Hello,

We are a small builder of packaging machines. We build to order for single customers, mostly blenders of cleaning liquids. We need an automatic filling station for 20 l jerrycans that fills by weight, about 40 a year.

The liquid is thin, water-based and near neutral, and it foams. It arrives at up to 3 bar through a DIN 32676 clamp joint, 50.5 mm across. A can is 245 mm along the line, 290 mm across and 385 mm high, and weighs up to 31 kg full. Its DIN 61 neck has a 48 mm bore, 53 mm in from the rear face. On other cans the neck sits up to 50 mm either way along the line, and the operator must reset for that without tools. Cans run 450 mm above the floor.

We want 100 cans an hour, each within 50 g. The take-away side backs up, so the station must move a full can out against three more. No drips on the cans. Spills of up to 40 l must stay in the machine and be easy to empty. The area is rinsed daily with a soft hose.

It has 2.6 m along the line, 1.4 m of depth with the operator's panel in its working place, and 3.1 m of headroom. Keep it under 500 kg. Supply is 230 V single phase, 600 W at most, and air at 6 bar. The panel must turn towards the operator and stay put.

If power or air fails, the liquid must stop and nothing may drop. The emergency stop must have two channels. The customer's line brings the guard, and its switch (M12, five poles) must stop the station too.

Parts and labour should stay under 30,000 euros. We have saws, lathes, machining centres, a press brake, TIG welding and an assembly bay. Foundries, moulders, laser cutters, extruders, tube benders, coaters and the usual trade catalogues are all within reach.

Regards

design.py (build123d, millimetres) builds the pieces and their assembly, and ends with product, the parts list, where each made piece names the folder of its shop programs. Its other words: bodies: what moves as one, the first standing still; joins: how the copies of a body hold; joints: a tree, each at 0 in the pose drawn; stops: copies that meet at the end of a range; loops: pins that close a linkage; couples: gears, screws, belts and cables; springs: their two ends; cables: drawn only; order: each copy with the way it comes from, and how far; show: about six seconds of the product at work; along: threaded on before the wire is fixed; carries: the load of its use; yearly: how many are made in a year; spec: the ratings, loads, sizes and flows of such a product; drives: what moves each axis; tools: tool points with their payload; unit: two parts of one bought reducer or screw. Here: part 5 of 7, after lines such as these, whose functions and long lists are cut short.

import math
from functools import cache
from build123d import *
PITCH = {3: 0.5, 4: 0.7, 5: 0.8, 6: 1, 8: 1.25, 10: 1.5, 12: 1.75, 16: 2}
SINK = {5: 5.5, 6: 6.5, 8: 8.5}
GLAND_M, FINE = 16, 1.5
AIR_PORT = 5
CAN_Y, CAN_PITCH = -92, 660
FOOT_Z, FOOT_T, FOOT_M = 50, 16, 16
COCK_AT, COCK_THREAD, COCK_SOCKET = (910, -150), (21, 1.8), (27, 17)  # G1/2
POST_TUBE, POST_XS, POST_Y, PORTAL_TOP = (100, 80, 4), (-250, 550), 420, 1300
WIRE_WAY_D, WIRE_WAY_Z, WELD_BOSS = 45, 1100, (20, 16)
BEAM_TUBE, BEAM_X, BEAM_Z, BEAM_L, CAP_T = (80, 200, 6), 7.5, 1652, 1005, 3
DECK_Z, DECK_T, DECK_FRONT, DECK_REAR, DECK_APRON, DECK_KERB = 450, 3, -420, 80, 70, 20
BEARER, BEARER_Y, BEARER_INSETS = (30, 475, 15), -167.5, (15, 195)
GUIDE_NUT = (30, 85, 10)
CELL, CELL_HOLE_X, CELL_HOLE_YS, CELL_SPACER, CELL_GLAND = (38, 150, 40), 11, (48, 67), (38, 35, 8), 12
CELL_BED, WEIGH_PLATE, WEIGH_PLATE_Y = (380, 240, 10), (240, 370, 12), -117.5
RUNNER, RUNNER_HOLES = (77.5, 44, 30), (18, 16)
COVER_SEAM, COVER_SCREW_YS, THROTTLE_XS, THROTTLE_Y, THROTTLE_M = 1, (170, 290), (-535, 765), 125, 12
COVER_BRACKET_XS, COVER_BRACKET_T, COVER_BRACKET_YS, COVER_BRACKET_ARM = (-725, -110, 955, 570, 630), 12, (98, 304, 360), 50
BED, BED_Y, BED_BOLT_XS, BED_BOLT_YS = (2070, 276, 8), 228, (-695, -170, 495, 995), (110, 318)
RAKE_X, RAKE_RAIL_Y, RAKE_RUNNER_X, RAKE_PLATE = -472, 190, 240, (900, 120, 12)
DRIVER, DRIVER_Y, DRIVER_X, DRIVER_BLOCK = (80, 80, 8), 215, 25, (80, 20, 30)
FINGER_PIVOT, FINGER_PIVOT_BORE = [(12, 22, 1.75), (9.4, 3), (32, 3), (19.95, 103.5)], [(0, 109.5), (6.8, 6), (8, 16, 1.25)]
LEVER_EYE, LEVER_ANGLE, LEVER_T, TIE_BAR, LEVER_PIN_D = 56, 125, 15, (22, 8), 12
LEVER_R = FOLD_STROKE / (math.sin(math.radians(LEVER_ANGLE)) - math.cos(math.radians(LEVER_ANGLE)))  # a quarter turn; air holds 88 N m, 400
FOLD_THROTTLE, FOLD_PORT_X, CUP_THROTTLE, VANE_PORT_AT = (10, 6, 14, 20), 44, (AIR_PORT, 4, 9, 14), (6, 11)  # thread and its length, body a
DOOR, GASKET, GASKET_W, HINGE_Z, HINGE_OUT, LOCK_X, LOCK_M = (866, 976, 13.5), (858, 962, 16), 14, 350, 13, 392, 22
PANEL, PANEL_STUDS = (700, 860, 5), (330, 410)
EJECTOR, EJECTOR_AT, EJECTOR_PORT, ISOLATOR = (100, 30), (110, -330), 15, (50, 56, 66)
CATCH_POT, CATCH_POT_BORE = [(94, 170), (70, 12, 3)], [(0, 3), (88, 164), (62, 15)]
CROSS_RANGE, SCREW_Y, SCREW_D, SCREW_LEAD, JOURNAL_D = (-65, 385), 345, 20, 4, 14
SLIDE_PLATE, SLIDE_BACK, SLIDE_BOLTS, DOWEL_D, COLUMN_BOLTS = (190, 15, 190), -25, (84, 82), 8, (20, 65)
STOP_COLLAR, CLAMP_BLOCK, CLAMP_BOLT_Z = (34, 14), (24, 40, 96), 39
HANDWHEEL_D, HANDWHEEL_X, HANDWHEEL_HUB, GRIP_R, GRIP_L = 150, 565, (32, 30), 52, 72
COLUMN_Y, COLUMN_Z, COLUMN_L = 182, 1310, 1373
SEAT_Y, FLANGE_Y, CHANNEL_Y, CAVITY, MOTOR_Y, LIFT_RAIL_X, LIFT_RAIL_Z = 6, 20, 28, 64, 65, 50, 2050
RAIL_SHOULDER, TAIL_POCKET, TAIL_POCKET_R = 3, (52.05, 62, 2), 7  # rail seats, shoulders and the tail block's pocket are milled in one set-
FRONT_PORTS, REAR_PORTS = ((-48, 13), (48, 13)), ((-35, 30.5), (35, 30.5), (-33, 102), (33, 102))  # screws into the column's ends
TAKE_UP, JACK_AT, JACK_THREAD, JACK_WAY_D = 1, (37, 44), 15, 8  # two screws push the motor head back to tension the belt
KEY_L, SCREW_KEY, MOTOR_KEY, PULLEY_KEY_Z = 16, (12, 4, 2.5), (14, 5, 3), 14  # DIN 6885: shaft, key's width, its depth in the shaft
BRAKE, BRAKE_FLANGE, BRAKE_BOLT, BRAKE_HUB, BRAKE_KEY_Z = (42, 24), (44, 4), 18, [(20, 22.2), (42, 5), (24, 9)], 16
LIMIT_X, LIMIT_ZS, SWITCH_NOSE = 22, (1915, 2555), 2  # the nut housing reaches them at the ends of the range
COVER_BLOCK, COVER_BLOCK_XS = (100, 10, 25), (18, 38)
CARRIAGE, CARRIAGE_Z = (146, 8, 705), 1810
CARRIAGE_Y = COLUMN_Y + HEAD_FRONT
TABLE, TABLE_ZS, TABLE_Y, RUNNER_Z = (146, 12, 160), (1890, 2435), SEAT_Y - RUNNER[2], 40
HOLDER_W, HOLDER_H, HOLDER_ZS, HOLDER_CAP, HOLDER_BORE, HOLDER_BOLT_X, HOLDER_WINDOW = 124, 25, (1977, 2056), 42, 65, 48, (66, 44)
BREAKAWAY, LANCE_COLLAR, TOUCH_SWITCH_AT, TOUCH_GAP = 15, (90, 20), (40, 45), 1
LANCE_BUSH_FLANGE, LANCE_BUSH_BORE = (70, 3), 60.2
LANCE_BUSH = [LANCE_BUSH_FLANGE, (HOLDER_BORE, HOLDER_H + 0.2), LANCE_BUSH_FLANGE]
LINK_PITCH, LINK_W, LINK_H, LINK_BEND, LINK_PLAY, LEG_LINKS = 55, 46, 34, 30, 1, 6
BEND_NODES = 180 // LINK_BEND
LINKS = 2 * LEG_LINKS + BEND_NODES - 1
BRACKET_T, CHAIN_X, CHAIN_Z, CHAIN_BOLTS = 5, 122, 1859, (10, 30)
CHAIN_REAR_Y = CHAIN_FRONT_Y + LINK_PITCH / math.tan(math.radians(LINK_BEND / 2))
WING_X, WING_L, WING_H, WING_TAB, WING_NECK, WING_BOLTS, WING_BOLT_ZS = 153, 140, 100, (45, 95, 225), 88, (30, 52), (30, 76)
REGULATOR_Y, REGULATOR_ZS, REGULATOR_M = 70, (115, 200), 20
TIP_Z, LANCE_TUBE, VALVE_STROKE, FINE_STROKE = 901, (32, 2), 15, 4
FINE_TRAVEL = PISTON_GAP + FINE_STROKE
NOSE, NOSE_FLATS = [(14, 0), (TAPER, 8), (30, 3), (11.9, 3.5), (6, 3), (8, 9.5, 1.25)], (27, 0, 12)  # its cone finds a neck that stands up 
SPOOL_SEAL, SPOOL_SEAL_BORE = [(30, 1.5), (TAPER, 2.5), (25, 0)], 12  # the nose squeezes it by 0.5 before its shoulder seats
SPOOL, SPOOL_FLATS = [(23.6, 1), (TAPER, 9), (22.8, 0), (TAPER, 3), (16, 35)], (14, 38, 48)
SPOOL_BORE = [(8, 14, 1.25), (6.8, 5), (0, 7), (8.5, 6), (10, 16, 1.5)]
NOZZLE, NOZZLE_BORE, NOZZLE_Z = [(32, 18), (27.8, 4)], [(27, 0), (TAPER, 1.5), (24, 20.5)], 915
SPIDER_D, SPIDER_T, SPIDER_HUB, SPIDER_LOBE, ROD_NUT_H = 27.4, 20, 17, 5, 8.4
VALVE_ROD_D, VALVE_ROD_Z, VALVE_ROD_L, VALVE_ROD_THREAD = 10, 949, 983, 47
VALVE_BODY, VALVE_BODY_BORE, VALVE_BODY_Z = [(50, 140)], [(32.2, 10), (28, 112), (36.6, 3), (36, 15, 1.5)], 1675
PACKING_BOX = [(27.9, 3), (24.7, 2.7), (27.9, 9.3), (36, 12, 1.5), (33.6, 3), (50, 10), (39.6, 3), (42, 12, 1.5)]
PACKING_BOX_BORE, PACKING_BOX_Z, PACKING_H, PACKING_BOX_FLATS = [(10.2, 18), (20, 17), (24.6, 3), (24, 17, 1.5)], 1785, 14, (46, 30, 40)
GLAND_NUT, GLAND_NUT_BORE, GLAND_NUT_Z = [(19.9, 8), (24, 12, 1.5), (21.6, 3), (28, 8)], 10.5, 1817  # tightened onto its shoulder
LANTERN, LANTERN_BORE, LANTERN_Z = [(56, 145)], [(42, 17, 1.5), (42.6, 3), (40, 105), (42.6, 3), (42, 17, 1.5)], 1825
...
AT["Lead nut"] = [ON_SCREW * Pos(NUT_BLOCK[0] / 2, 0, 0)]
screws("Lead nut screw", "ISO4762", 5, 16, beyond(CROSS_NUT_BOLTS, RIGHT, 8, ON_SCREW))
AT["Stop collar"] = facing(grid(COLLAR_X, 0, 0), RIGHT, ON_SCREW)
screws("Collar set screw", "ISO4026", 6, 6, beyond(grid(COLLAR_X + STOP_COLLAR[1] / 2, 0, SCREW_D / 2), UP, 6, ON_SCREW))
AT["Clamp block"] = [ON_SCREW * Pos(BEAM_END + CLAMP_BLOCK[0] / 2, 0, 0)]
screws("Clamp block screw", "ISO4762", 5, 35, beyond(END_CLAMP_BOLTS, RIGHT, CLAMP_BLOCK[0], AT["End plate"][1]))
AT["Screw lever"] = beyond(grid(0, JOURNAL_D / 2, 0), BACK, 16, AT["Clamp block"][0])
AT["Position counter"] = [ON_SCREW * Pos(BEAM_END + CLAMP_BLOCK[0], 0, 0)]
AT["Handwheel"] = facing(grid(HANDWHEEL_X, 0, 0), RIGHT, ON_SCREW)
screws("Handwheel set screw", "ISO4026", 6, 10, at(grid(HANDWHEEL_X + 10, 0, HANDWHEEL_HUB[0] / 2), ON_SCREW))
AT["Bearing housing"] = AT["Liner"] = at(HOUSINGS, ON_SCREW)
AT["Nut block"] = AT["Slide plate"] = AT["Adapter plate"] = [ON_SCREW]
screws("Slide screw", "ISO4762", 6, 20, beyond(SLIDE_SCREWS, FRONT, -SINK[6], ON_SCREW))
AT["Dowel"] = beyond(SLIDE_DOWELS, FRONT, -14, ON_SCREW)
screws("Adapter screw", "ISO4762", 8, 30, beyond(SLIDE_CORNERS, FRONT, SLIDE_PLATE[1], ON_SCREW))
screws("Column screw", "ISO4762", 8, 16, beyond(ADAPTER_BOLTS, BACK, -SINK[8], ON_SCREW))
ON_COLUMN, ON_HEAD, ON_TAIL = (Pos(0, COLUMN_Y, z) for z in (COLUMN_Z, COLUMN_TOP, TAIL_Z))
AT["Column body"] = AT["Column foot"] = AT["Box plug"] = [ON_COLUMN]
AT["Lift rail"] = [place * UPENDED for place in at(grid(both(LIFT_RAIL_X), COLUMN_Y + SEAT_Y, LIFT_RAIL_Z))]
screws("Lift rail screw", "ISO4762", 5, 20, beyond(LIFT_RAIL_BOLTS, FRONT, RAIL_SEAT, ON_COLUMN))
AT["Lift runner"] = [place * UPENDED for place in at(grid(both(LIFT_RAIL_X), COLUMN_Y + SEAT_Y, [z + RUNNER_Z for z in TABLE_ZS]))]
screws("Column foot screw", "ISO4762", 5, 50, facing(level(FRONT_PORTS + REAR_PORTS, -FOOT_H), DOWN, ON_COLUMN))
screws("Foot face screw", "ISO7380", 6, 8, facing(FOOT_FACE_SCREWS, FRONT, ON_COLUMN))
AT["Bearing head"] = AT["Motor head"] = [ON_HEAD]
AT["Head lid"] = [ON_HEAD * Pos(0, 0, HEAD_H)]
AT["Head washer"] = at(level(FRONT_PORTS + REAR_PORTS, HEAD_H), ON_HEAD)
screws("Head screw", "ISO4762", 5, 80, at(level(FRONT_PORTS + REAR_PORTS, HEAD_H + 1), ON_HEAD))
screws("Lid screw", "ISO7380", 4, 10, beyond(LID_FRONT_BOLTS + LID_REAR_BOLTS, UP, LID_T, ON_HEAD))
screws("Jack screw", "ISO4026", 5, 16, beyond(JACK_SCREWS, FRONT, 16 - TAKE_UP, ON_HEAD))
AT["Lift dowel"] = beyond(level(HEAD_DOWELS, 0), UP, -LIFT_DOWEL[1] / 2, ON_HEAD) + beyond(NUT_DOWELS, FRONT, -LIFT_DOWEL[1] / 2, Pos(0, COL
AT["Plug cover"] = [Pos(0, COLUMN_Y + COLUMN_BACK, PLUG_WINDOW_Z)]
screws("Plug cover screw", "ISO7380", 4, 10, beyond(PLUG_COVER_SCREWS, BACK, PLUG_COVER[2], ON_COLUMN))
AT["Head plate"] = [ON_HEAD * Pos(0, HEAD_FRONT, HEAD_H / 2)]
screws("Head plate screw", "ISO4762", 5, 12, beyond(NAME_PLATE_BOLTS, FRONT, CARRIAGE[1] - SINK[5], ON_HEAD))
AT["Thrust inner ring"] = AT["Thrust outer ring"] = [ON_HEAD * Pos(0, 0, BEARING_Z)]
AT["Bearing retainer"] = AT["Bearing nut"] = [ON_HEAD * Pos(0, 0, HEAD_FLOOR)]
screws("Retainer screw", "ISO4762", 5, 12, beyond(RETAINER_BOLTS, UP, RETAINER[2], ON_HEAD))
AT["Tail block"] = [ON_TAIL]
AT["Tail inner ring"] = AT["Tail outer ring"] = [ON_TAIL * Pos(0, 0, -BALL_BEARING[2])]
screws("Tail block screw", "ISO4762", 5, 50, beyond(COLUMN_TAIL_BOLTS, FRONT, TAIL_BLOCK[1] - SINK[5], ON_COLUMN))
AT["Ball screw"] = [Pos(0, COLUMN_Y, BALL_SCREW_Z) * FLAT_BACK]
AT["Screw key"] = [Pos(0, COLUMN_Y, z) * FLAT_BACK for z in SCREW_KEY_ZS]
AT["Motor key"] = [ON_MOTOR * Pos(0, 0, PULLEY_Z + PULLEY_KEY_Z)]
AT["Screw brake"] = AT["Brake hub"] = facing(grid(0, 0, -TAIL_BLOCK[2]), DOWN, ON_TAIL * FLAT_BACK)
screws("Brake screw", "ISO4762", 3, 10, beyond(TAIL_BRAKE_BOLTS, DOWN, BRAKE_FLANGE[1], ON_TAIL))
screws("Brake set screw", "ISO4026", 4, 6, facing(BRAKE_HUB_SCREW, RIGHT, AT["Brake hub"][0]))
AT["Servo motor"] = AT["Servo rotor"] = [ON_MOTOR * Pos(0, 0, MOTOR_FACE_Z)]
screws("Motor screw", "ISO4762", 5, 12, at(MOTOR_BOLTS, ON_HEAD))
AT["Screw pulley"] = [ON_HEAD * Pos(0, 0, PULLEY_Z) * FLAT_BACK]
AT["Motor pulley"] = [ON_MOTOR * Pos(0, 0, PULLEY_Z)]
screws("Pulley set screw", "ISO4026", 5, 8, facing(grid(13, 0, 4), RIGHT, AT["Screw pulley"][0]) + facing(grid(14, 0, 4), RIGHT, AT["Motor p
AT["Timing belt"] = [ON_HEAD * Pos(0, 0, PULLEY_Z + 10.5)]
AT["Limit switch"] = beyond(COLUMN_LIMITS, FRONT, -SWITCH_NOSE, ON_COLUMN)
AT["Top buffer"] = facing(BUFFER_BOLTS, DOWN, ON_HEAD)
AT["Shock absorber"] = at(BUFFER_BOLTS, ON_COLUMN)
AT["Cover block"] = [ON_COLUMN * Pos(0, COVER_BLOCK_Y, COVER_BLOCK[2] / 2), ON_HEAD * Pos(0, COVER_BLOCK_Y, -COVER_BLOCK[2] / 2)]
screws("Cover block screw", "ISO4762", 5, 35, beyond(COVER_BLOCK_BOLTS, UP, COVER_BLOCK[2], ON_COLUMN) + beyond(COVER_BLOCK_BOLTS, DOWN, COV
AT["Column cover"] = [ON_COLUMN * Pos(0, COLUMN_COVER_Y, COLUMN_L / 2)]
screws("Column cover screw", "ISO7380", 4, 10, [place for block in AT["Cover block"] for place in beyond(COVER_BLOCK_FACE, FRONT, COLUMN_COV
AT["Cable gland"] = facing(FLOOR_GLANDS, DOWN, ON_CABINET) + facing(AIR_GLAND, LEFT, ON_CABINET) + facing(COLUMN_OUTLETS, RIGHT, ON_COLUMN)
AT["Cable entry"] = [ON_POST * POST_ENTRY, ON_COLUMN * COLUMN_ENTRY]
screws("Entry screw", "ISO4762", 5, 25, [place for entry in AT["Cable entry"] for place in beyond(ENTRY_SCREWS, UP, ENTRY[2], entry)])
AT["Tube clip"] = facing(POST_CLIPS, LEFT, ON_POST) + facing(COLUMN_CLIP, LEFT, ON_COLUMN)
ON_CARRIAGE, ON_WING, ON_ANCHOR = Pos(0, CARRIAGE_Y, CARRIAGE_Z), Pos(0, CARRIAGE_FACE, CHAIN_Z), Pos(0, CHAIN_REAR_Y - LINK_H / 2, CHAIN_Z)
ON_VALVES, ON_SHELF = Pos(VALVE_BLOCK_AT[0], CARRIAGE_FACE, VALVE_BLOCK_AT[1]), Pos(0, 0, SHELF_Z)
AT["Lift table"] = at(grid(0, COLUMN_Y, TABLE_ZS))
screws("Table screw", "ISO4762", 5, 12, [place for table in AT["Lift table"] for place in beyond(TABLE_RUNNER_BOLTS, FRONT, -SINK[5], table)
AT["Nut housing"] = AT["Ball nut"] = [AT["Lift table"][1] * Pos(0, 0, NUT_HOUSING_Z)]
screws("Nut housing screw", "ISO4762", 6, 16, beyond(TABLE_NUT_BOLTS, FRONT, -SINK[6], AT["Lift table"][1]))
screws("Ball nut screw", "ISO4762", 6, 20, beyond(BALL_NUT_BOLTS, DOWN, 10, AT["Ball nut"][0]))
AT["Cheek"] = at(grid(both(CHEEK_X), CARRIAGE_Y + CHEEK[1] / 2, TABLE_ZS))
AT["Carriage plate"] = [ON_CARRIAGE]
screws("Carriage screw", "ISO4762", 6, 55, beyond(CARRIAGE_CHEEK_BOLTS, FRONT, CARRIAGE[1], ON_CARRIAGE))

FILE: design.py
AT["Lance holder"] = AT["Holder cap"] = at(grid(0, 0, HOLDER_ZS))
screws("Holder screw", "ISO4762", 8, 20, facing(CARRIAGE_HOLDER_BOLTS, BACK, ON_CARRIAGE))
screws("Holder cap screw", "ISO4762", 8, 45, beyond(CARRIAGE_HOLDER_BOLTS, FRONT, CARRIAGE_Y + HOLDER_CAP - SINK[8], ON_CARRIAGE))
AT["Pipe shelf"] = [ON_SHELF]
screws("Shelf screw", "ISO4762", 6, 16, facing(CARRIAGE_SHELF_BOLTS, BACK, ON_CARRIAGE))
AT["Head valves"] = [ON_VALVES]
screws("Head valve screw", "ISO4762", 5, 20, beyond(CARRIAGE_VALVE_BOLTS, FRONT, CARRIAGE[1] + 12, ON_CARRIAGE))
AT["Valve wing"] = [ON_WING]
screws("Wing screw", "ISO4762", 5, 12, beyond(CARRIAGE_WING_BOLTS, FRONT, CARRIAGE[1] + BRACKET_T, ON_CARRIAGE))
AT["Regulator"] = facing(grid(WING_X - BRACKET_T, REGULATOR_Y, REGULATOR_ZS), RIGHT, ON_WING)
AT["Regulator nut"] = facing(grid(WING_X, REGULATOR_Y, REGULATOR_ZS), RIGHT, ON_WING)


def chain_pins():
    """The place of each link's first pin, from the fixed end down, round the bend and up to the moving end."""
    places = [Location(Plane((CHAIN_X, CHAIN_REAR_Y, CHAIN_Z), x_dir=LEFT, z_dir=DOWN))]
    for k in range(1, LINKS + 1):
        places.append(places[-1] * Pos(0, 0, LINK_PITCH) * Rot(LINK_BEND * (0 <= k - LEG_LINKS < BEND_NODES), 0, 0))
    return places


CHAIN_PINS = chain_pins()
AT["Chain anchor"] = [ON_ANCHOR]
screws("Anchor screw", "ISO4762", 5, 12, beyond(COLUMN_ANCHOR_BOLTS, RIGHT, BRACKET_T, ON_COLUMN))
AT["Chain fixed end"] = [CHAIN_PINS[0] * Pos(0, 0, -LINK_PITCH)]
AT["Chain link"], AT["Chain moving end"] = CHAIN_PINS[:-1], CHAIN_PINS[-1:]
screws("Chain screw", "ISO7380", 5, 8, beyond(CHAIN_END_BOLTS, BACK, 3, ON_ANCHOR) + beyond(CHAIN_END_BOLTS, FRONT, BRACKET_T + 3, ON_WING))

# Lance and pipes
SPOOL_Z, CAP_TOP = TIP_Z + height(NOSE, 3) + height(SPOOL_SEAL), CYLINDER_CAP_Z + height(CYLINDER_CAP)
SPOOL_TOP, SETTING_Z = SPOOL_Z + height(SPOOL), CAP_TOP + FINE_TRAVEL


def groove(z, steps, k):
    return z + height(steps, k) + steps[k][1] / 2


LANCE_STACK = {
    "Lance tube": LANCE_TUBE_Z, "Nozzle": NOZZLE_Z, "Spool": SPOOL_Z, "Spool nose": TIP_Z, "Spool seal": TIP_Z + height(NOSE, 3), "Rod guide": SPOOL_TOP + ROD_NUT_H, "Valve rod": VALVE_ROD_Z,
    "Rod nut": (SPOOL_TOP, COUPLING_Z - ROD_NUT_H, SETTING_Z + SETTING_NUT[1]), "Stop tube": SPRING_Z, "Packing box": PACKING_BOX_Z,
    "Box seal": groove(PACKING_BOX_Z, PACKING_BOX, 1), "Rod packing": GLAND_NUT_Z - PACKING_H, "Gland nut": GLAND_NUT_Z, "Rod coupling": COUPLING_Z,
    "Cylinder base": CYLINDER_BASE_Z, "Rod bush": SPRING_Z, "Closing spring": SPRING_Z, "Piston rod": PISTON_ROD_Z,
    "Piston": PISTON_Z, "Fine piston": FINE_PISTON_Z, "Stem seal": groove(FINE_PISTON_Z, FINE_PISTON, 5), "Setting nut": SETTING_Z, "Cylinder cap": CYLINDER_CAP_Z,
    "Piston seal": (groove(PISTON_Z, PISTON, 2), groove(FINE_PISTON_Z, FINE_PISTON, 2), groove(CYLINDER_CAP_Z, CYLINDER_CAP, 1)), "Riser pipe": INLET_Z,
    "Hood bracket": HOOD_BRACKET_Z, "Hood sleeve": HOOD_Z, "Hood top": HOOD_Z + HOOD_H, "Guide ring": HOOD_Z + HOOD_H + HOOD_TOP_T}
AT.update({name: at(grid(0, 0, z)) for name, z in LANCE_STACK.items()})
ON_SUPPLY, ON_SPOUT = Pos(SUPPLY_X, SUPPLY_Y, SUPPLY_Z), Rot(0, 0, SPOUT_ANGLE) * Pos(SPOUT_START, 0, LANTERN_Z + SPOUT_Z)
HOSE_FERRULES = facing(grid(RISER_X, RISER_END_Y, RISER_TOP), BACK) + facing(SUPPLY_PATH[-1:], SUPPLY_WAY, ON_SUPPLY)
HOSE_JOINTS = [place * Pos(0, 0, height(FERRULE) + JOINT_GASKET_T / 2) for place in HOSE_FERRULES]
AT["Lantern"] = [Pos(0, 0, LANTERN_Z) * Rot(0, 0, LANTERN_TURN)]
AT["Cylinder barrel"] = [Pos(0, 0, BARREL_Z) * Rot(0, 0, BARREL_TURN)]
AT["Valve body"] = [Pos(0, 0, VALVE_BODY_Z) * Rot(0, 0, INLET_ANGLE - 90)]
AT["Leak spout"] = [ON_SPOUT]
AT["Spout cap"] = [ON_SPOUT * Pos(*SPOUT_PATH[-1]) * Rot(0, 90 + SPOUT_DIP, 0) * Pos(0, 0, -14)]
AT["Air fitting"] = at(grid(FINE_PORT_X, 0, CAP_TOP)) + radial(BARREL[0][0] / 2, BARREL_TURN, BARREL_Z + COARSE_PORT[1]) + facing(VALVE_PORTS, FRONT, ON_VALVES)
AT["Breather"] = radial(BARREL[0][0] / 2, BARREL_TURN + VENT_PORT[0], BARREL_Z + VENT_PORT[1])
AT["Parking lug"] = at(grid(RISER_X, RISER_Y, PARKING_LUG_ZS))
AT["Pipe hanger"] = [Pos(RISER_X, HANGER_Y, RISER_TOP)]
AT["Guide pin"] = at(HANGER_PIN, AT["Pipe hanger"][0])
AT["Lance bush"] = [holder * Pos(0, 0, HOLDER_H - height(LANCE_BUSH, 2)) for holder in AT["Lance holder"]]
AT["Lance collar"] = [AT["Lance bush"][0] * Pos(0, 0, height(LANCE_BUSH))]
screws("Lance set screw", "ISO4026", 8, 12, beyond(grid(0, BARREL[0][0] / 2, LANCE_COLLAR[1] / 2), BACK, 12, AT["Lance collar"][0]))
AT["Touch switch"] = beyond(TOUCH_SWITCH, UP, LANCE_BUSH_FLANGE[1] - TOUCH_GAP - SWITCH_NOSE, AT["Lance holder"][0])
AT["Supply pipe"] = [ON_SUPPLY]
AT["Pipe saddle"] = at(grid(SADDLE_XS, SUPPLY_Y, SUPPLY_Z))
AT["Ferrule"] = HOSE_FERRULES + facing(ORIGIN, LEFT, ON_SUPPLY)
AT["Joint gasket"] = HOSE_JOINTS
AT["Hose tail"] = [joint * Pos(0, 0, JOINT_GASKET_T / 2) for joint in HOSE_JOINTS]
AT["Clamp half"] = [joint * Rot(0, 0, angle) for joint in HOSE_JOINTS for angle in (0, 180)]
screws("Clamp screw", "ISO4762", 6, 25, [place for joint in HOSE_JOINTS for place in facing(grid(both(CLAMP_EAR), 8, 0), BACK, joint)])
AT["Clamp nut"] = [place for joint in HOSE_JOINTS for place in facing(grid(both(CLAMP_EAR), -8, 0), FRONT, joint)]

# Hood and drip cup
ON_LUG, ON_CUP = Pos(CUP_PIVOT_X, LUG_Y, CUP_PIVOT_Z), Pos(CUP_PIVOT_X, 0, CUP_PIVOT_Z) * Rot(0, -CUP_SWING, 0)
screws("Hood bracket screw", "ISO4762", 6, 20, beyond(FOOT_BOLTS, DOWN, HOOD_BRACKET_T, ON_COLUMN))
AT["Rod boss"] = at(ROD_SPOTS, Pos(0, 0, HOOD_BRACKET_Z + HOOD_BRACKET_T))
screws("Rod set screw", "ISO4026", 5, 6, [facing(ROD_BOSS_SCREW, FRONT, place)[0] for place in AT["Rod boss"]])
AT["Hood rod"] = at(ROD_SPOTS[:1], AT["Hood top"][0])
AT["Can probe"] = at(ROD_SPOTS[1:], Pos(0, 0, PROBE_Z))
screws("Guide ring screw", "ISO4762", 4, 16, beyond(GUIDE_RING_BOLTS, UP, height(GUIDE_RING), AT["Guide ring"][0]))
AT["Actuator lug"] = AT["Vane actuator"] = [ON_LUG]
AT["Vane shaft"] = [ON_CUP * Pos(0, LUG_Y, 0)]
AT["Cup throttle"] = [place * Rot(0, 0, 180) for place in facing(VANE_PORTS, BACK, ON_LUG)]
screws("Actuator screw", "ISO4762", 4, 45, beyond(LUG_BOLTS, BACK, VANE_BODY[1], ON_LUG))
AT["Cup catch"] = beyond(CUP_CATCH, BACK, CUP[1] / 2 + CUP_ARM_T + 0.1 - LUG_Y, ON_LUG)
AT["Cup arm"] = [ON_CUP * Pos(0, CUP[1] / 2, 0)]
screws("Cup set screw", "ISO4026", 4, 8, beyond(CUP_ARM_SCREW, RIGHT, -1, AT["Cup arm"][0]))
AT["Drip cup"] = [ON_CUP * Pos(-CUP_PIVOT_X, 0, -CUP_DROP)]
AT["Drain nipple"] = facing(CUP_PORT, RIGHT, AT["Drip cup"][0])

# Arm and terminal
ON_ROOT = Pos(ARM_X, ARM_Y, ARM_ROOT_Z)
ON_TERMINAL = Pos(ARM_X, ARM_Y, 0) * Pos(*polar(ARM_REACH, ARM_ANGLE, TERMINAL_TOP)) * Rot(0, 0, TERMINAL_TURN)
BUTTONS = facing(grid(BUTTON_XS, FASCIA_FACE, BUTTON_Z), FRONT, ON_TERMINAL)
AT["Swivel housing"] = SWIVELS = [ON_ROOT, ON_TERMINAL]
AT["Swivel bush"] = [place for on in SWIVELS for place in (on * Pos(0, 0, SWIVEL_H), on * Pos(0, 0, -SWIVEL[0][1]) * FLIP)]
screws("Swivel screw", "ISO4762", 8, 35, [place for on in SWIVELS for place in beyond(SWIVEL_SCREWS, UP, SWIVEL_H - SINK[8], on)])
AT["Clamp washer"] = at(SWIVEL_STOP, ON_ROOT)
AT["Arm clamp"] = [ON_ROOT * Pos(0, 0, SWIVEL_H + 2)]
screws("Arm stop", "ISO4762", STOP_M, 35, beyond(SWIVEL_STOP, UP, 2 + ARM_CLAMP_T, ON_ROOT))  # shears at 24 kN, 1150 N on the handle
screws("Swivel stop", "ISO4762", STOP_M, 16, at(SWIVEL_STOP, ON_TERMINAL))
screws("Swivel plug", "ISO4026", 8, 12, beyond(SWIVEL_LEVER, SWIVEL_LEVER_WAY, -1, ON_ROOT))
AT["Swivel lever"] = facing(ARM_LEVER, LEFT, AT["Arm clamp"][0]) + [ON_TERMINAL * radial(SPIGOT[0][0] / 2 + 40, *SWIVEL_LEVER_AT)[0]]
AT["Circlip"] = [on * Pos(0, 0, SPIGOT_Z + SPIGOT[0][1]) for on in SWIVELS]
AT["Root spigot"] = [ON_ROOT * Pos(0, 0, SPIGOT_Z) * Rot(0, 0, 180 - sum(ARM_RANGE) / 2)]
AT["Terminal spigot"] = [ON_TERMINAL * Pos(0, 0, SPIGOT_Z) * Rot(0, 0, 180)]
AT["Terminal arm"] = [ON_ROOT * Pos(0, 0, ARM_SEAT + ARM_CLAMP_T) * Rot(0, 0, ARM_ANGLE)]
AT["Terminal shell"] = AT["Fascia"] = [ON_TERMINAL]
AT["Backing plate"] = [ON_ROOT * Pos(0, 0, -POST_TUBE[2]), ON_TERMINAL * Pos(0, 0, -TERMINAL_T)]
AT["Terminal side"] = at(grid(both((TERMINAL[0] - TERMINAL_T) / 2), 0, TERMINAL_MID), ON_TERMINAL)
AT["Terminal back"] = [ON_TERMINAL * Pos(0, -TERMINAL_FACE, TERMINAL_MID)]
AT["Hatch frame"] = AT["Hatch gasket"] = AT["Hatch"] = [AT["Terminal back"][0] * Pos(0, BACK_T + HATCH_FRAME[1], 0)]
screws("Hatch screw", "ISO7380", 4, 6, beyond(HATCH_BOLTS, BACK, TERMINAL_T, AT["Hatch"][0]))
AT["Terminal handle"] = [ON_TERMINAL * Pos(0, 0, -TERMINAL[2])]
AT["Handle strip"] = [ON_TERMINAL * Pos(0, 0, TERMINAL_T - TERMINAL[2])]
screws("Handle screw", "ISO4762", 8, 16, beyond(HANDLE_BOLTS, UP, HANDLE_STRIP[1], AT["Handle strip"][0]))
AT["Indicator"] = [ON_TERMINAL * Pos(0, FASCIA_FACE, INDICATOR_Z)]
AT["Keypad"] = AT["Key mat"] = AT["Display"] = [AT["Indicator"][0] * Pos(0, -INDICATOR[1], 0)]
screws("Indicator screw", "ISO4762", 4, 8, facing(INDICATOR_SCREWS, BACK, ON_TERMINAL))
AT["Stop disc"] = facing(grid(STOP_X, FASCIA_FACE, BUTTON_Z), FRONT, ON_TERMINAL)
AT["Emergency stop"] = [AT["Stop disc"][0] * Pos(0, 0, 1)]
AT["Green selector"], AT["Red selector"], AT["Selector"], AT["Push button"] = BUTTONS[:2], BUTTONS[2:3], BUTTONS[3:4], BUTTONS[4:]
AT["Contact block"] = facing(grid((STOP_X, *BUTTON_XS), TERMINAL_FACE, BUTTON_Z), BACK, ON_TERMINAL)

AT["Jerrycan"] = at(grid((0, CAN_PITCH), 0, DECK_Z))

# ---------------------------------------------------------------- threads, in each piece's coordinates

def female(spots, way, m, depth, pitch=None):
    return [{"male": False, "d": m, "pitch": pitch or PITCH[m], "from": list(spot), "to": list(Vector(spot) - Vector(way) * depth)} for spot in spots]


def male(m, start, end, pitch=None):
    return [{"male": True, "d": m, "pitch": pitch or PITCH[m], "from": [0, 0, start], "to": [0, 0, end]}]


def step_threads(outside, bore=()):
    return [{"male": steps is outside, "d": step[0], "pitch": step[2], "from": [0, 0, height(steps, k)], "to": [0, 0, height(steps, k + 1)]}
            for steps in (outside, bore) for k, step in enumerate(steps) if len(step) > 2]


BUTTON_THREAD, PORT_THREAD = male(BUTTON_M, 0, -14, FINE), male(AIR_PORT, 0, -4)
RUNNER_THREADS = female(runner_bolts(0, 0, RUNNER[2]), UP, 5, 6)
THREADS = {
    "Leg plate": female(ORIGIN, DOWN, FOOT_M, FOOT_T),
    "Post plate": female(ORIGIN, DOWN, FOOT_M, FOOT_T),
    "Left post": female(spots_on(POST_ENTRY, ENTRY_SCREWS), RIGHT, 5, POST_TUBE[2]) + female(POST_CLIPS, LEFT, 5, POST_TUBE[2]),
    "Cross beam": female(BEAM_RAIL_BOLTS, FRONT, 6, BEAM_TUBE[2]),
    "Bearer": female(BEARER_BOLTS, DOWN, 8, BEARER[2]),
    "Guide nut": female(ORIGIN, UP, 8, GUIDE_NUT[2]),
    "Cell bed": female(OVERLOAD_STOPS, UP, 8, CELL_BED[2]),
    "Drive bed": female(BED_RAIL_BOLTS, UP, 5, BED[2]) + female(BED_CYLINDER_BOLTS, UP, 6, BED[2]) + female(BED_BOLTS, UP, 8, BED[2]),
    "Rake plate": female(RAKE_PIVOTS, UP, 12, RAKE_PLATE[2]) + female(RAKE_FOLD_BOLTS + RAKE_DRIVER_BOLTS, UP, 6, RAKE_PLATE[2]),
    "Finger pivot": step_threads(FINGER_PIVOT, FINGER_PIVOT_BORE),
    "Finger lever": female(grid(LEVER_R, 0, 0), DOWN, 10, LEVER_T),
    "Yoke": female(YOKE_ROD, LEFT, 10, 17),
    "Cover bracket": female(COVER_BRACKET_TOPS, UP, 6, 14) + female(COVER_BRACKET_FEET, DOWN, 6, 14) + female(EYE_BOLTS, RIGHT, 3, COVER_BRACKET_T),
    "Weld boss": female(ORIGIN, DOWN, 8, WELD_BOSS[1]),
    "Mounting plate": female(DIN_BOLTS + DUCT_BOLTS + SERVO_DRIVE_BOLTS, BACK, 5, PANEL[2]) + female(BOARD_BOLTS, BACK, 3, PANEL[2]),
    "End plate": female(END_CLAMP_BOLTS, RIGHT, 5, 12),
    "Bearing housing": female(HOUSING_BOLTS, FRONT, 6, 13),
    "Nut block": female(CROSS_NUT_BOLTS, RIGHT, 5, 12) + female(NUT_BLOCK_FEET, FRONT, 6, 13),
    "Slide plate": female(SLIDE_CORNERS, FRONT, 8, SLIDE_PLATE[1]),
    "Clamp block": female(grid(0, CLAMP_BLOCK[1] / 2, 0), BACK, 6, (CLAMP_BLOCK[1] - JOURNAL_D) / 2),
    "Column body": (female(LIFT_RAIL_BOLTS, FRONT, 5, FLANGE_Y - SEAT_Y) + female(COLUMN_BACK_BOLTS, BACK, 8, BACK_WALL) + female(COLUMN_TAIL_BOLTS, FRONT, 5, FLOOR_WALL - TAIL_POCKET[2])
                    + female(COLUMN_LIMITS, FRONT, 8, FLOOR_WALL, 1) + female(spots_on(COLUMN_ENTRY, ENTRY_SCREWS) + COLUMN_CLIP, LEFT, 5, BOX_WALL) + female(COLUMN_OUTLETS, RIGHT, GLAND_M, BOX_WALL, FINE)
                    + female(COLUMN_ANCHOR_BOLTS, RIGHT, 5, BOX_WALL) + female(COLUMN_EARTH, LEFT, 6, BOX_WALL) + female(PLUG_COVER_SCREWS, BACK, 4, BACK_WALL)
                    + female(level(FRONT_PORTS + REAR_PORTS, 0), DOWN, 5, 18) + female(level(FRONT_PORTS + REAR_PORTS, COLUMN_L), UP, 5, 18)),
    "Bearing head": (female(RETAINER_BOLTS, UP, 5, 11) + female(COVER_BLOCK_BOLTS, DOWN, 5, 12) + female(BUFFER_BOLTS, DOWN, 4, 10) + female(NAME_PLATE_BOLTS, FRONT, 5, 12)
                     + female(JACK_SCREWS, BACK, 5, JACK_THREAD) + female(LID_FRONT_BOLTS, UP, 4, 10)),
    "Motor head": female(LID_REAR_BOLTS, UP, 4, 10),
    "Tail block": female(TAIL_BRAKE_BOLTS, DOWN, 3, 8),
    "Brake hub": female(BRAKE_HUB_SCREW, RIGHT, 4, (BRAKE_HUB[-1][0] - SCREW_KEY[0]) / 2),
    "Column foot": female(COVER_BLOCK_BOLTS, UP, 5, 12) + female(BUFFER_BOLTS, UP, 6, 12) + female(FOOT_BOLTS, DOWN, 6, 12) + female(FOOT_FACE_SCREWS, FRONT, 6, 10),
    "Cover block": female(COVER_BLOCK_FACE, FRONT, 4, COVER_BLOCK[1]),
    "Lift table": female(TABLE_CHEEK_BOLTS, FRONT, 6, TABLE[1]),
    "Nut housing": female(BALL_NUT_BOLTS, DOWN, 6, 13) + female(NUT_HOUSING_FEET, FRONT, 6, 13),
    "Carriage plate": female(CARRIAGE_VALVE_BOLTS + CARRIAGE_WING_BOLTS, BACK, 5, CARRIAGE[1]),
    "Lance holder": female(HOLDER_FRONT_BOLTS, FRONT, 8, 16) + female(HOLDER_BACK_BOLTS, BACK, 8, 16) + female(TOUCH_SWITCH, UP, 8, HOLDER_H, 1),
    "Pipe shelf": female(SHELF_BOLTS, BACK, 6, 12),
    "Valve wing": female(CHAIN_END_BOLTS, BACK, 5, BRACKET_T),
    "Chain anchor": female(CHAIN_END_BOLTS, BACK, 5, BRACKET_T),
    "Spool": step_threads(SPOOL, SPOOL_BORE),
    "Spool nose": step_threads(NOSE),
    "Setting nut": female(ORIGIN, DOWN, 10, SETTING_NUT[1]),
    "Rod guide": female(ORIGIN, DOWN, VALVE_ROD_D, SPIDER_T),
    "Valve rod": male(VALVE_ROD_D, 0, VALVE_ROD_THREAD) + male(VALVE_ROD_D, VALVE_ROD_L - VALVE_ROD_THREAD, VALVE_ROD_L),
    "Valve body": step_threads(VALVE_BODY, VALVE_BODY_BORE),
    "Packing box": step_threads(PACKING_BOX, PACKING_BOX_BORE),
    "Gland nut": step_threads(GLAND_NUT),
    "Lantern": step_threads(LANTERN, LANTERN_BORE),
    "Rod coupling": step_threads(COUPLING, COUPLING_BORE),
    "Cylinder base": step_threads(CYLINDER_BASE),
    "Cylinder barrel": step_threads(BARREL, BARREL_BORE) + [female([polar(BARREL[0][0] / 2, angle, z)], polar(1, angle), AIR_PORT, 5)[0] for angle, z in (COARSE_PORT, VENT_PORT)],
    "Piston rod": step_threads(PISTON_ROD),
    "Piston": step_threads(PISTON, PISTON_BORE),
    "Fine piston": step_threads(FINE_PISTON),
    "Cylinder cap": step_threads(CYLINDER_CAP) + female(grid(FINE_PORT_X, 0, height(CYLINDER_CAP)), UP, AIR_PORT, 8),
    "Pipe hanger": female(HANGER_PIN, UP, 8, HANGER_H),
    "Guide pin": male(8, 0, -13),
    "Lance collar": female(LANCE_COLLAR_SCREW, BACK, 8, (LANCE_COLLAR[0] - BARREL[0][0]) / 2),
    "Rod boss": female(ROD_BOSS_SCREW, FRONT, 5, (ROD_BOSS[0] - ROD_D) / 2),
    "Hood top": female(GUIDE_RING_BOLTS, DOWN, 4, HOOD_TOP_T),
    "Actuator lug": female(LUG_BOLTS, BACK, 4, LUG[1]) + female(CUP_CATCH, BACK, CATCH[1][0], LUG[1]),
    "Cup catch": step_threads(CATCH),
    "Cup arm": female(CUP_ARM_SCREW, RIGHT, 4, (CUP_ARM_W - VANE_SHAFT_D) / 2),
    "Drip cup": female(CUP_PORT, RIGHT, AIR_PORT, 2 * CUP_WALL),
    "Swivel housing": female(SWIVEL_STOP, UP, STOP_M, 20) + female(SWIVEL_LEVER, SWIVEL_LEVER_WAY, 8, (SWIVEL[1][0] - SWIVEL_BORE) / 2),
    "Backing plate": female(SWIVEL_SCREWS, UP, 8, BACKING[2]),
    "Arm clamp": female(ARM_LEVER_END, RIGHT, 8, ARM_CLAMP_EAR),
    "Hatch frame": female(HATCH_BOLTS, BACK, 4, HATCH_FRAME[1]),
    "Terminal handle": female(HANDLE_BOLTS, UP, 8, 14),
    "Earth stud": male(6, 1, 13),
    "Guard socket": male(GLAND_M, 0, -BULKHEAD[1], FINE),
    "Drip ejector": female(WALL_UNIT_BOLTS, RIGHT, 5, 10) + female(grid(-EJECTOR[0] / 2, 0, -EJECTOR[1] / 2), DOWN, *CATCH_POT[-1]),
    "Catch pot": step_threads(CATCH_POT),
    "Drain socket": female(grid(0, 0, COCK_SOCKET[1]), UP, COCK_THREAD[0], COCK_SOCKET[1], COCK_THREAD[1]),
    "Drain cock": male(COCK_THREAD[0], 0, -12, COCK_THREAD[1]),
    "Fold cylinder": female(FOLD_PORTS, UP, FOLD_THROTTLE[0], 7, 1),
    "Fold throttle": male(FOLD_THROTTLE[0], 0, -FOLD_THROTTLE[1], 1),
    "Vane actuator": female(VANE_PORTS, BACK, AIR_PORT, 6),
    "Silencer": male(GLAND_M, 0, -BULKHEAD[1], FINE),
    "Levelling foot": male(FOOT_M, 35, 115),
    "Gland locknut": female(ORIGIN, DOWN, GLAND_M, 5, FINE),
    "Throttle nut": female(ORIGIN, DOWN, THROTTLE_M, 5, 1),
    "Regulator nut": female(ORIGIN, DOWN, REGULATOR_M, 5, FINE),
    "Lock nut": female(ORIGIN, DOWN, LOCK_M, 5, FINE),
    "Lock body": male(LOCK_M, 0, -LOCK_DEPTH, FINE),
    "Lock insert": female(LOCK_END, DOWN, 5, 10),
    "Lever pin": male(10, 0, -16),
    "Lift runner": RUNNER_THREADS, "Rake runner": RUNNER_THREADS,
    "Ball screw": step_threads(BALL_SCREW),
    "Bearing nut": female(ORIGIN, DOWN, 15, 10, 1),
    "Screw pulley": female(grid(13.5, 0, 4), RIGHT, 5, 7.5),
    "Motor pulley": female(grid(13.5, 0, 4), RIGHT, 5, 6.5),
    "Servo motor": female(SERVO_BOLTS, UP, 5, 10),
    "Top buffer": male(4, 0, -8),
    "Shock absorber": male(6, 0, -10),
    "Limit switch": male(8, SWITCH_NOSE, -20, 1), "Touch switch": male(8, SWITCH_NOSE, -20, 1),
    "Stop collar": female(grid(0, STOP_COLLAR[0] / 2, STOP_COLLAR[1] / 2), BACK, 6, (STOP_COLLAR[0] - SCREW_D) / 2),
    "Handwheel": female(grid(0, HANDWHEEL_HUB[0] / 2, 10), BACK, 6, (HANDWHEEL_HUB[0] - JOURNAL_D) / 2),
    "Rodless piston": female(grid(both(DRIVER_X), 0, RODLESS_TOP), UP, 6, 11),
    "Fold rod": step_threads(FOLD_ROD),
    "Load cell": female(CELL_FIXED_END + CELL_LIVE_END, DOWN, 8, CELL[2]),
    "Swivel lever": male(8, 0, -40),
    "Screw lever": male(6, 0, -16),
    "Cable gland": male(GLAND_M, 0, -8, FINE),
    "Tube clip": male(5, 0, -6),
    "Air fitting": PORT_THREAD, "Breather": PORT_THREAD, "Drain nipple": PORT_THREAD, "Cup throttle": PORT_THREAD,
    "Throttle": male(THROTTLE_M, 0, 10, 1),
    "Regulator": male(REGULATOR_M, 0, 10, FINE),
    "Head valves": female(VALVE_PORTS, FRONT, AIR_PORT, 6),
    "Air unit": female(WALL_UNIT_BOLTS, RIGHT, 5, 10),
    "Indicator": female(INDICATOR_BACK, BACK, 4, INDICATOR[1] - 0.4),
    "Emergency stop": BUTTON_THREAD, "Push button": BUTTON_THREAD, "Selector": BUTTON_THREAD,
    "Green selector": BUTTON_THREAD, "Red selector": BUTTON_THREAD, "Main switch": BUTTON_THREAD,
    "Contact block": female(ORIGIN, DOWN, BUTTON_M, 14, FINE),
    "Isolator": female(ORIGIN, DOWN, BUTTON_M, 14, FINE),
}


# ---------------------------------------------------------------- the parts list

def names(text):
    return [name.strip() for name in text.split(",")]

def copies(text):
    """"Pin, Nut-2, Screw-3:5" is every Pin, the second Nut, and Screws three to five."""
    found = []
    for name in names(text):
        piece, _, numbers = name.partition("-")
        first, _, last = (numbers or f"1:{len(AT[piece])}").partition(":")
        found += [f"{piece}-{k}" for k in range(int(first), int(last or first) + 1)]
    return found


STAINLESS, POLISHED, BLACK = "brushed stainless steel", "stainless steel", "black plastic"
MADE = [
    ("stainless steel 304", STAINLESS, """Frame rail, Cross member, Lower rail, Stub, Front leg, Rear leg, Leg tie, Leg plate, Post plate, Left post, Right post, Portal rail,
        Portal sill, Cross beam, Beam cap, Corbel, Hose rest, Arm bracket, Bracket cap, Infeed deck, Scale deck, Outfeed deck, Bearer, Deck pad, Front guide, Long front guide,
        Guide arm, Guide rod, Long guide rod, Guide post, Guide nut, Rear guide, Long rear guide, Rear guide post, Reflector shield, Cell bed, Cell spacer, Driver plate,
        Finger pivot, Finger hub, Finger, Finger lever, Rake cover, Outfeed cover, Cover end, Cabinet shell, Cabinet roof, Cabinet floor, Lintel, Door, Weld boss, Head lid,
        Head plate, Bearing retainer, Column cover, Carriage plate, Lance holder, Holder cap, Pipe shelf, Valve wing, Chain anchor, Lantern, Leak spout, Cylinder base,
        Cylinder barrel, Piston rod, Cylinder cap, Parking lug, Pipe hanger, Pipe saddle, Hood bracket, Rod boss, Terminal arm, Root spigot, Terminal spigot, Backing plate,
        Terminal shell, Terminal side, Terminal back, Fascia, Hatch frame, Hatch, Handle strip, Door stiffener, Stop tube, Plug cover, Tray runner, Tray stop, Drip strip"""),
    ("stainless steel 316", POLISHED, "Lance tube, Nozzle, Spool, Spool nose, Valve rod, Valve body, Packing box, Riser pipe, Supply pipe, Hood rod, Hood sleeve, Hood top, Actuator lug, Cup arm, Drip cup"),
    ("aluminium 6061-T6", "aluminium", """Weigh plate, Driver block, End plate, Bearing housing, Nut block, Slide plate, Adapter plate, Motor head, Tail block, Box plug, Cover block,
        Lift table, Cheek, Nut housing, Swivel housing, Mounting plate, Arm clamp"""),
    ("aluminium 6061-T6", "black anodised", "Drive bed, Rake plate, Cover bracket, Clamp block, Bearing head, Column foot"),
    ("aluminium 6063-T6", "aluminium", "Column body"),
    ("aluminium 6063-T6", "dark grey anodised aluminium", "Double rail"),
    ("stainless steel 304", "#27408f paint", "Spill tray, Tray end"),
    ("brass C360", "brass", "Gland nut, Rod coupling, Yoke, Piston, Fine piston"),
    ("brass C260", "brass", "Tie bar"),
    ("PTFE", "white plastic", "Rod guide, Guide ring, Spool seal"),
    ("acetal (POM)", BLACK, "Lance bush"),
    ("spring steel", "blackened steel", "Closing spring"),
    ("foam", "black rubber", "Door gasket, Hatch gasket"),
    ("FR4", "green plastic", "Output board"),
]
RAIL_UNIT, BALL_UNIT = "profile rail and carriage 20, standard, 1260 long, 17.8 kN", "ball screw and nut 20 x 10, thread 800 long, ends machined by its maker"
LEAD_UNIT, SERVO_UNIT = "stainless lead screw Tr20x4 with dry-running polymer nut, ends machined by its maker", "AC servo motor 230 V 400 W, 1.27 N m, with absolute encoder and 24 V spring brake of 1.5 N m"
RODLESS_UNIT = "rodless air cylinder 40 x 670, 750 N at 6 bar, with adjustable end cushions of 27 and end sensors"
FOLD_UNIT = "block air cylinder 63 x 80, 1870 N at 6 bar, with end buffers, end sensors and a lock of 2140 N at the extended end"
VANE_UNIT, CHAIN_UNIT = "pneumatic vane actuator, 1.25 N m at 6 bar, stops set to 60 degrees, with end sensors", "cable chain 46 x 34, pitch 55, with end links"
INDICATOR_UNIT, THRUST_UNIT = "weighing indicator 24 V 10 W, IP65 front", "angular contact ball bearings 7002, matched pair"
BRAKE_UNIT = "permanent-magnet power-off brake 24 V 11 W, 2 N m, bore 12 with keyway"
BOUGHT = {  # name as sold, material, finish, grams
    "Levelling foot": ("stainless machine mount, spindle M16 x 80, base 80, 800 kg", "stainless steel", POLISHED, 220),
    "Rest grip": ("push-on grip for 20 rod", "rubber", "black rubber", 45),
    "Reflector": ("self-adhesive reflector 40 x 40", "acrylic", "red plastic", 8),
    "Load cell": ("single-point load cell 100 kg, C6, 2 mV/V", "stainless steel", POLISHED, 1200),
    "Lift rail": (RAIL_UNIT, "bearing steel", "ground steel", 2785),
    "Lift runner": (RAIL_UNIT, "bearing steel", "ground steel", 300),
    "Rake rail": (RAIL_UNIT + ", black chromed", "bearing steel", "blackened steel", 2785),
    "Rake runner": (RAIL_UNIT + ", black chromed", "bearing steel", "blackened steel", 300),
    "Rodless cylinder": (RODLESS_UNIT, "aluminium", "dark grey anodised aluminium", 4400),
    "Rodless piston": (RODLESS_UNIT, "aluminium", "aluminium", 900),
    "Fold cylinder": (FOLD_UNIT, "aluminium", "dark grey anodised aluminium", 1200),
    "Fold rod": (FOLD_UNIT, "stainless steel", "chrome", 350),
    "Hub bush": ("polymer flanged bush 20 x 23 x 16.5", "acetal", BLACK, 3),
    "Screw bush": ("polymer flanged bush 14 x 16 x 17", "acetal", BLACK, 2),
    "Rod bush": ("polymer flanged bush 12 x 14 x 20", "acetal", BLACK, 2),
    "Swivel bush": ("polymer flanged bush 50 x 55 x 14", "acetal", BLACK, 10),
    "Liner": ("dry-running polymer liner for 20 rail", "acetal", "#d8c878 plastic", 7),
    "Hub washer": ("extra large washer ISO 7094 M8", "stainless steel", POLISHED, 13),
    "Clamp washer": ("shim ring 10 x 16 x 2", "stainless steel", POLISHED, 2),
    "Lever pin": ("shoulder screw 12 x 30, M10, ISO 7379", "stainless steel", POLISHED, 50),
    "Pin spacer": ("spacer sleeve 12.2 x 18 x 21", "PA6", BLACK, 3),
    "Board spacer": ("spacer sleeve 3.2 x 6 x 10", "PA6", "white plastic", 0.3),
    "Photo eye": ("photoelectric sensor 24 V 0.5 W", "ABS", BLACK, 20),  # the one at the scale is the reflector type, the others are diffuse
    "Throttle": ("panel-mount one-way air throttle M12 x 1, for 6 tube", "brass", "brass", 140),
    "Fold throttle": ("one-way exhaust throttle M10 x 1, for 6 tube", "brass", "brass", 25),
    "Cup throttle": ("one-way exhaust throttle M5, for 4 tube", "brass", "#2f55a8 plastic", 7),
    "Drip ejector": ("wall-mount ejector head 6 bar, with check valve, float shut-off and exhaust filter", "PP", "grey plastic", 280),
    "Catch pot": ("screw-on catch pot 1 l", "PP", "white plastic", 170),
    "Drain socket": ("weld-on half socket G1/2", "stainless steel 304", POLISHED, 30),
    "Drain cock": ("mini ball cock G1/2 with hose tail", "stainless steel 316", POLISHED, 150),
    "Guard socket": ("panel socket M12, five poles, 24 V, with M16 x 1.5 thread", "brass", "chrome", 20),
    "Silencer": ("bulkhead exhaust silencer M16 x 1.5, for 8 tube", "PA6", BLACK, 15),
    "Post grommet": ("rubber grommet for a 45 mm hole, 6 mm panel", "rubber", "black rubber", 8),
    "Bed grommet": ("rubber grommet for a 45 mm hole, 8 mm panel", "rubber", "black rubber", 9),
    "Earth stud": ("weld stud M6 x 12", "stainless steel 304", POLISHED, 3),
    "Earth washer": ("toothed lock washer for M6, DIN 6797 A", "stainless steel 304", POLISHED, 0.3),
    "Earth lug": ("insulated ring lug for an M6 stud and 2.5 mm2 wire", "copper", "blue plastic", 1.5),
    "Terminal handle": ("bar handle 20 x 330, two posts M8 at 280", "aluminium", "black anodised", 350),
    "Throttle nut": ("panel nut M12 x 1", "brass", "brass", 5),
    "Hinge pin half": ("weld-on cabinet hinge 12 x 60", "stainless steel 304", POLISHED, 35),
    "Hinge eye half": ("weld-on cabinet hinge 12 x 60", "stainless steel 304", POLISHED, 22),
    "Lock body": ("quarter-turn enclosure latch", "stainless steel", "chrome", 50),
    "Lock insert": ("quarter-turn enclosure latch", "stainless steel", "chrome", 30),
    "Lock tongue": ("tongue 28 for a quarter-turn latch", "steel", "zinc steel", 20),
    "Lock nut": ("panel nut M22 x 1.5", "stainless steel", POLISHED, 10),
    "Din rail": ("top-hat rail EN 60715 35 x 7.5", "steel", "zinc steel", 170),
    "Circuit breaker": ("circuit breaker 230 V C10, two poles", "PA6", "white plastic", 240),
    "Contactor": ("contactor 9 A with mirror contact, coil 24 V 3 W", "PA6", "dark grey plastic", 300),
    "Power supply": ("rail power supply 230 V to 24 V 5 A", "aluminium", "aluminium", 600),
    "Safety relay": ("two-channel safety relay 24 V 2 W, with feedback loop and monitored reset", "PA6", "yellow plastic", 190),
    "Controller": ("PLC 24 V 12 W, 16 inputs, 16 outputs, Ethernet", "PC-ABS", "dark grey plastic", 480),
    "Weighing module": ("strain gauge module 24 V 3 W", "PC-ABS", "dark grey plastic", 250),
    "Valve terminal": ("valve terminal 24 V 4 W, three 5/2 valves, a pressure regulator plate and a soft-start dump valve", "aluminium", "aluminium", 900),
    "Terminal row": ("row of 24 rail terminals with earth terminals", "PA6", "grey plastic", 350),
    "Wiring duct": ("slotted wiring duct 40 x 60", "PVC", "grey plastic", 170),
    "Duct lid": ("lid for wiring duct 40", "PVC", "grey plastic", 65),
    "Servo drive": ("servo drive 230 V 400 W, 8.4 A peak, with safe torque off and a safe brake output of 1 A", "PC-ABS", BLACK, 1100),
    "Main switch": ("padlockable main switch handle, for a 22.5 centre hole", "PA6", "red plastic", 80),
    "Isolator": ("switch-disconnector IEC 60947-3, 230 V 25 A AC-23, centre-hole mounting, with terminal covers", "PA6", "dark grey plastic", 160),
    "Air unit": ("filter regulator G1/4 with gauge", "aluminium", "aluminium", 350),
    "Cable gland": ("cable gland M16 x 1.5, cable 5 to 9 mm", "PA6", "grey plastic", 8),
    "Cable entry": ("split cable entry frame with eight slit gland inserts, IP54", "PA6", BLACK, 120),
    "Tube clip": ("clip for 8 tube on an M5 stud", "PA6", BLACK, 2),
    "Gland locknut": ("gland locknut M16 x 1.5", "PA6", "grey plastic", 1.5),
    "Lead screw": (LEAD_UNIT, "stainless steel", POLISHED, 2100),
    "Lead nut": (LEAD_UNIT, "acetal", "#d8c878 plastic", 35),
    "Stop collar": ("shaft collar 20", "stainless steel", POLISHED, 60),
    "Screw lever": ("adjustable clamping lever M6 x 16, lever 45 mm", "zinc", "black paint", 35),
    "Swivel lever": ("adjustable clamping lever M8 x 40, lever 63 mm", "zinc", "black paint", 85),
    "Position counter": ("mechanical position counter, bore 14, 4 mm a turn", "PA6", BLACK, 50),
    "Handwheel": ("two-spoke handwheel 150 with grip, bore 14", "PA6-GF30", BLACK, 300),
    "Thrust inner ring": (THRUST_UNIT, "bearing steel", "ground steel", 22),
    "Thrust outer ring": (THRUST_UNIT, "bearing steel", "ground steel", 42),
    "Bearing nut": ("shaft lock nut M15 x 1", "steel", "blackened steel", 22),
    "Ball screw": (BALL_UNIT, "bearing steel", "bright steel", 1900),
    "Ball nut": (BALL_UNIT, "bearing steel", "ground steel", 340),
    "Servo motor": (SERVO_UNIT, "aluminium", "black paint", 1400),
    "Servo rotor": (SERVO_UNIT, "steel", "ground steel", 450),
    "Screw pulley": ("timing pulley HTD 5M, 24 teeth, 15 mm belt, bore 12 with keyway", "aluminium", "aluminium", 59),
    "Motor pulley": ("timing pulley HTD 5M, 24 teeth, 15 mm belt, bore 14 with keyway", "aluminium", "aluminium", 56),
    "Timing belt": ("timing belt HTD 5M, 15 wide, endless, 250 long", "rubber", "black rubber", 13),
    "Screw key": ("parallel key 4 x 4 x 16, DIN 6885 A", "steel", "bright steel", 2),
    "Motor key": ("parallel key 5 x 5 x 16, DIN 6885 A", "steel", "bright steel", 3),
    "Screw brake": (BRAKE_UNIT, "steel", "zinc steel", 190),
    "Brake hub": (BRAKE_UNIT, "steel", "blackened steel", 100),
    "Limit switch": ("inductive switch M8 x 1, 24 V, 2 mm on all metals", "stainless steel", POLISHED, 10),
    "Touch switch": ("inductive switch M8 x 1, 24 V, flush, 2 mm", "stainless steel", POLISHED, 10),
    "Lance collar": ("shaft collar 60 x 90 x 20", "stainless steel", POLISHED, 550),
    "Guide pin": ("shoulder screw 10 x 30, M8, ISO 7379", "stainless steel", POLISHED, 33),
    "Setting nut": ("flange nut M10, DIN 6923", "stainless steel", POLISHED, 12),
    "Top buffer": ("polyurethane buffer 12 x 7 on M4 stud", "TPU", "black rubber", 2),
    "Shock absorber": ("hydraulic shock absorber 14 x 8 on M6 stud", "steel", "blackened steel", 50),
    "Head valves": ("two 3/2 solenoid valves 24 V 2 W on a manifold", "aluminium", "dark grey anodised aluminium", 260),
    "Regulator": ("miniature air regulator with gauge", "PA6", BLACK, 110),
    "Regulator nut": ("panel nut M20 x 1.5", "aluminium", "aluminium", 4),
    "Air fitting": ("push-in fitting M5 for 6 tube", "brass", "#2f55a8 plastic", 5),
    "Breather": ("breather filter M5", "PA6", "#4d6a9c plastic", 12),
    "Drain nipple": ("hose nipple M5 for 6 suction tube", "stainless steel 316", POLISHED, 10),
    "Chain link": (CHAIN_UNIT, "PA6", BLACK, 28),
    "Chain fixed end": (CHAIN_UNIT, "PA6", BLACK, 22),
    "Chain moving end": (CHAIN_UNIT, "stainless steel", STAINLESS, 130),
    "Rod packing": ("chevron packing set 10 x 20 x 14", "rubber FKM", "black rubber", 7),
    "Spout cap": ("push-on drip cap for 8 tube, open", "rubber", "black rubber", 4),
    "Ferrule": ("weld ferrule DIN 32676, 50.5", "stainless steel 316", POLISHED, 60),
    "Hose tail": ("crimped hose end DIN 32676, 50.5", "stainless steel 316", POLISHED, 330),
    "Joint gasket": ("clamp gasket DIN 32676, 50.5", "rubber FKM", "black rubber", 4),
    "Clamp half": ("half of a bolted clamp DIN 32676, 50.5", "stainless steel", POLISHED, 110),
    "Can probe": ("laser distance sensor 24 V on a 12 stem", "stainless steel", POLISHED, 260),
    "Vane actuator": (VANE_UNIT, "aluminium", "aluminium", 130),
    "Vane shaft": (VANE_UNIT, "stainless steel", POLISHED, 30),
    "Cup catch": ("ball plunger M6 x 14, ball 3.5, 13 N", "stainless steel", POLISHED, 2),
    "Circlip": ("external circlip DIN 471 50 x 2", "spring steel", "blackened steel", 11),
    "Indicator": (INDICATOR_UNIT, "stainless steel", STAINLESS, 2300),
    "Keypad": (INDICATOR_UNIT, "PET", "#16284e plastic", 80),
    "Key mat": (INDICATOR_UNIT, "PET", "#c9cbd0 plastic", 45),
    "Display": (INDICATOR_UNIT, "glass", "#5f7f63 plastic", 30),
    "Stop disc": ("emergency stop legend disc 90", "PVC", "#e0a800 plastic", 8),
    "Emergency stop": ("emergency stop button 22 mm, 40 mm head, twist release", "PA6", "red plastic", 30),
    "Green selector": ("lit selector switch 22 mm, green", "PA6", "#1f5c34 plastic", 20),
    "Red selector": ("lit selector switch 22 mm, red", "PA6", "red plastic", 20),
    "Selector": ("selector switch 22 mm", "PA6", BLACK, 20),
    "Push button": ("flush push button 22 mm, white", "PA6", "white plastic", 18),
    "Contact block": ("two-pole contact block 10 A on a fixing ring M22", "PA6", "grey plastic", 32),
    "Jerrycan": ("jerrycan 20 l, DIN 61 neck", "HDPE", "#1257c4 plastic", 1000),
}
STANDARD = {"Foot nut": "ISO4032 M16", "Stop nut": "ISO4032 M8", "Rod nut": "ISO4032 M10", "Clamp nut": "ISO4032 M6", "Head washer": "ISO7089 M5", "Dowel": "ISO2338 8x24", "Lift dowel": "ISO2338 5x16",
            "Pivot nut": "ISO4032 M12", "Earth nut": "ISO4032 M6", "Runner washer": "ISO7089 M5", **{name: f"{standard} M{m}x{length}" for name, (standard, m, length) in SCREWS.items()}}
O_RINGS = {"Box seal": "24.5x2", "Piston seal": "44.5x3", "Stem seal": "12.5x2"}

PIECES = {name: {"folder": name.lower().replace(" ", "_"), "material": material, "finish": finish} for material, finish, text in MADE for name in names(text)}
PIECES.update({name: dict(zip(("bought", "material", "finish", "grams"), entry)) for name, entry in BOUGHT.items()})
PIECES.update({name: {"bought": size, "material": "stainless steel", "finish": POLISHED} for name, size in STANDARD.items()})
PIECES.update({name: {"bought": f"ORING {size}", "material": "rubber FKM", "finish": "black rubber"} for name, size in O_RINGS.items()})
PIECES.update({name: {"bought": "BEARING 6002"} for name in ("Tail inner ring", "Tail outer ring")})
PIECES["Rod nut"]["material"] = "stainless steel 316"  # one of them stands in the liquid
for name, threads in THREADS.items():
    PIECES[name]["threads"] = threads
PIECES["Jerrycan"]["prop"] = PIECES["Timing belt"]["flexible"] = PIECES["Circlip"]["flexible"] = True


# ---------------------------------------------------------------- bodies, joins and joints

ROLLING_LINKS, LOCKS = range(1, LINKS + 1), ("lower lock", "upper lock")
BODIES = {
    "frame": copies("Frame rail"),
    "handwheel": copies("Lead screw, Handwheel, Handwheel set screw, Stop collar, Collar set screw"),
    "column": copies("""Column body, Bearing housing, Liner, Nut block, Lead nut, Lead nut screw, Slide plate, Adapter plate, Slide screw, Dowel, Adapter screw, Column screw,
        Column foot, Box plug, Lift rail, Lift rail screw, Column foot screw, Bearing head, Motor head, Head lid, Head screw, Head plate, Head plate screw, Thrust outer ring,
        Bearing retainer, Retainer screw, Tail block, Tail outer ring, Tail block screw, Servo motor, Motor screw, Timing belt, Limit switch, Top buffer, Shock absorber,
        Cover block, Cover block screw, Column cover, Column cover screw, Cable gland-15:16, Chain anchor, Anchor screw, Chain fixed end, Chain screw-1:2,
        Earth washer-4, Earth lug-4, Earth screw, Head washer, Lid screw, Jack screw, Lift dowel-1:2, Plug cover, Plug cover screw, Screw brake, Brake screw,
        Cable entry-2, Entry screw-5:8, Tube clip-4, Cup throttle, Foot face screw,
        Hood bracket, Hood bracket screw, Rod boss, Rod set screw, Hood rod, Can probe, Hood sleeve, Hood top, Guide ring, Guide ring screw, Actuator lug, Vane actuator, Actuator screw, Cup catch"""),
    "ball screw": copies("Ball screw, Thrust inner ring, Tail inner ring, Bearing nut, Screw pulley, Pulley set screw-1, Screw key, Brake hub, Brake set screw"),
    "rotor": copies("Servo rotor, Motor key, Motor pulley, Pulley set screw-2"),
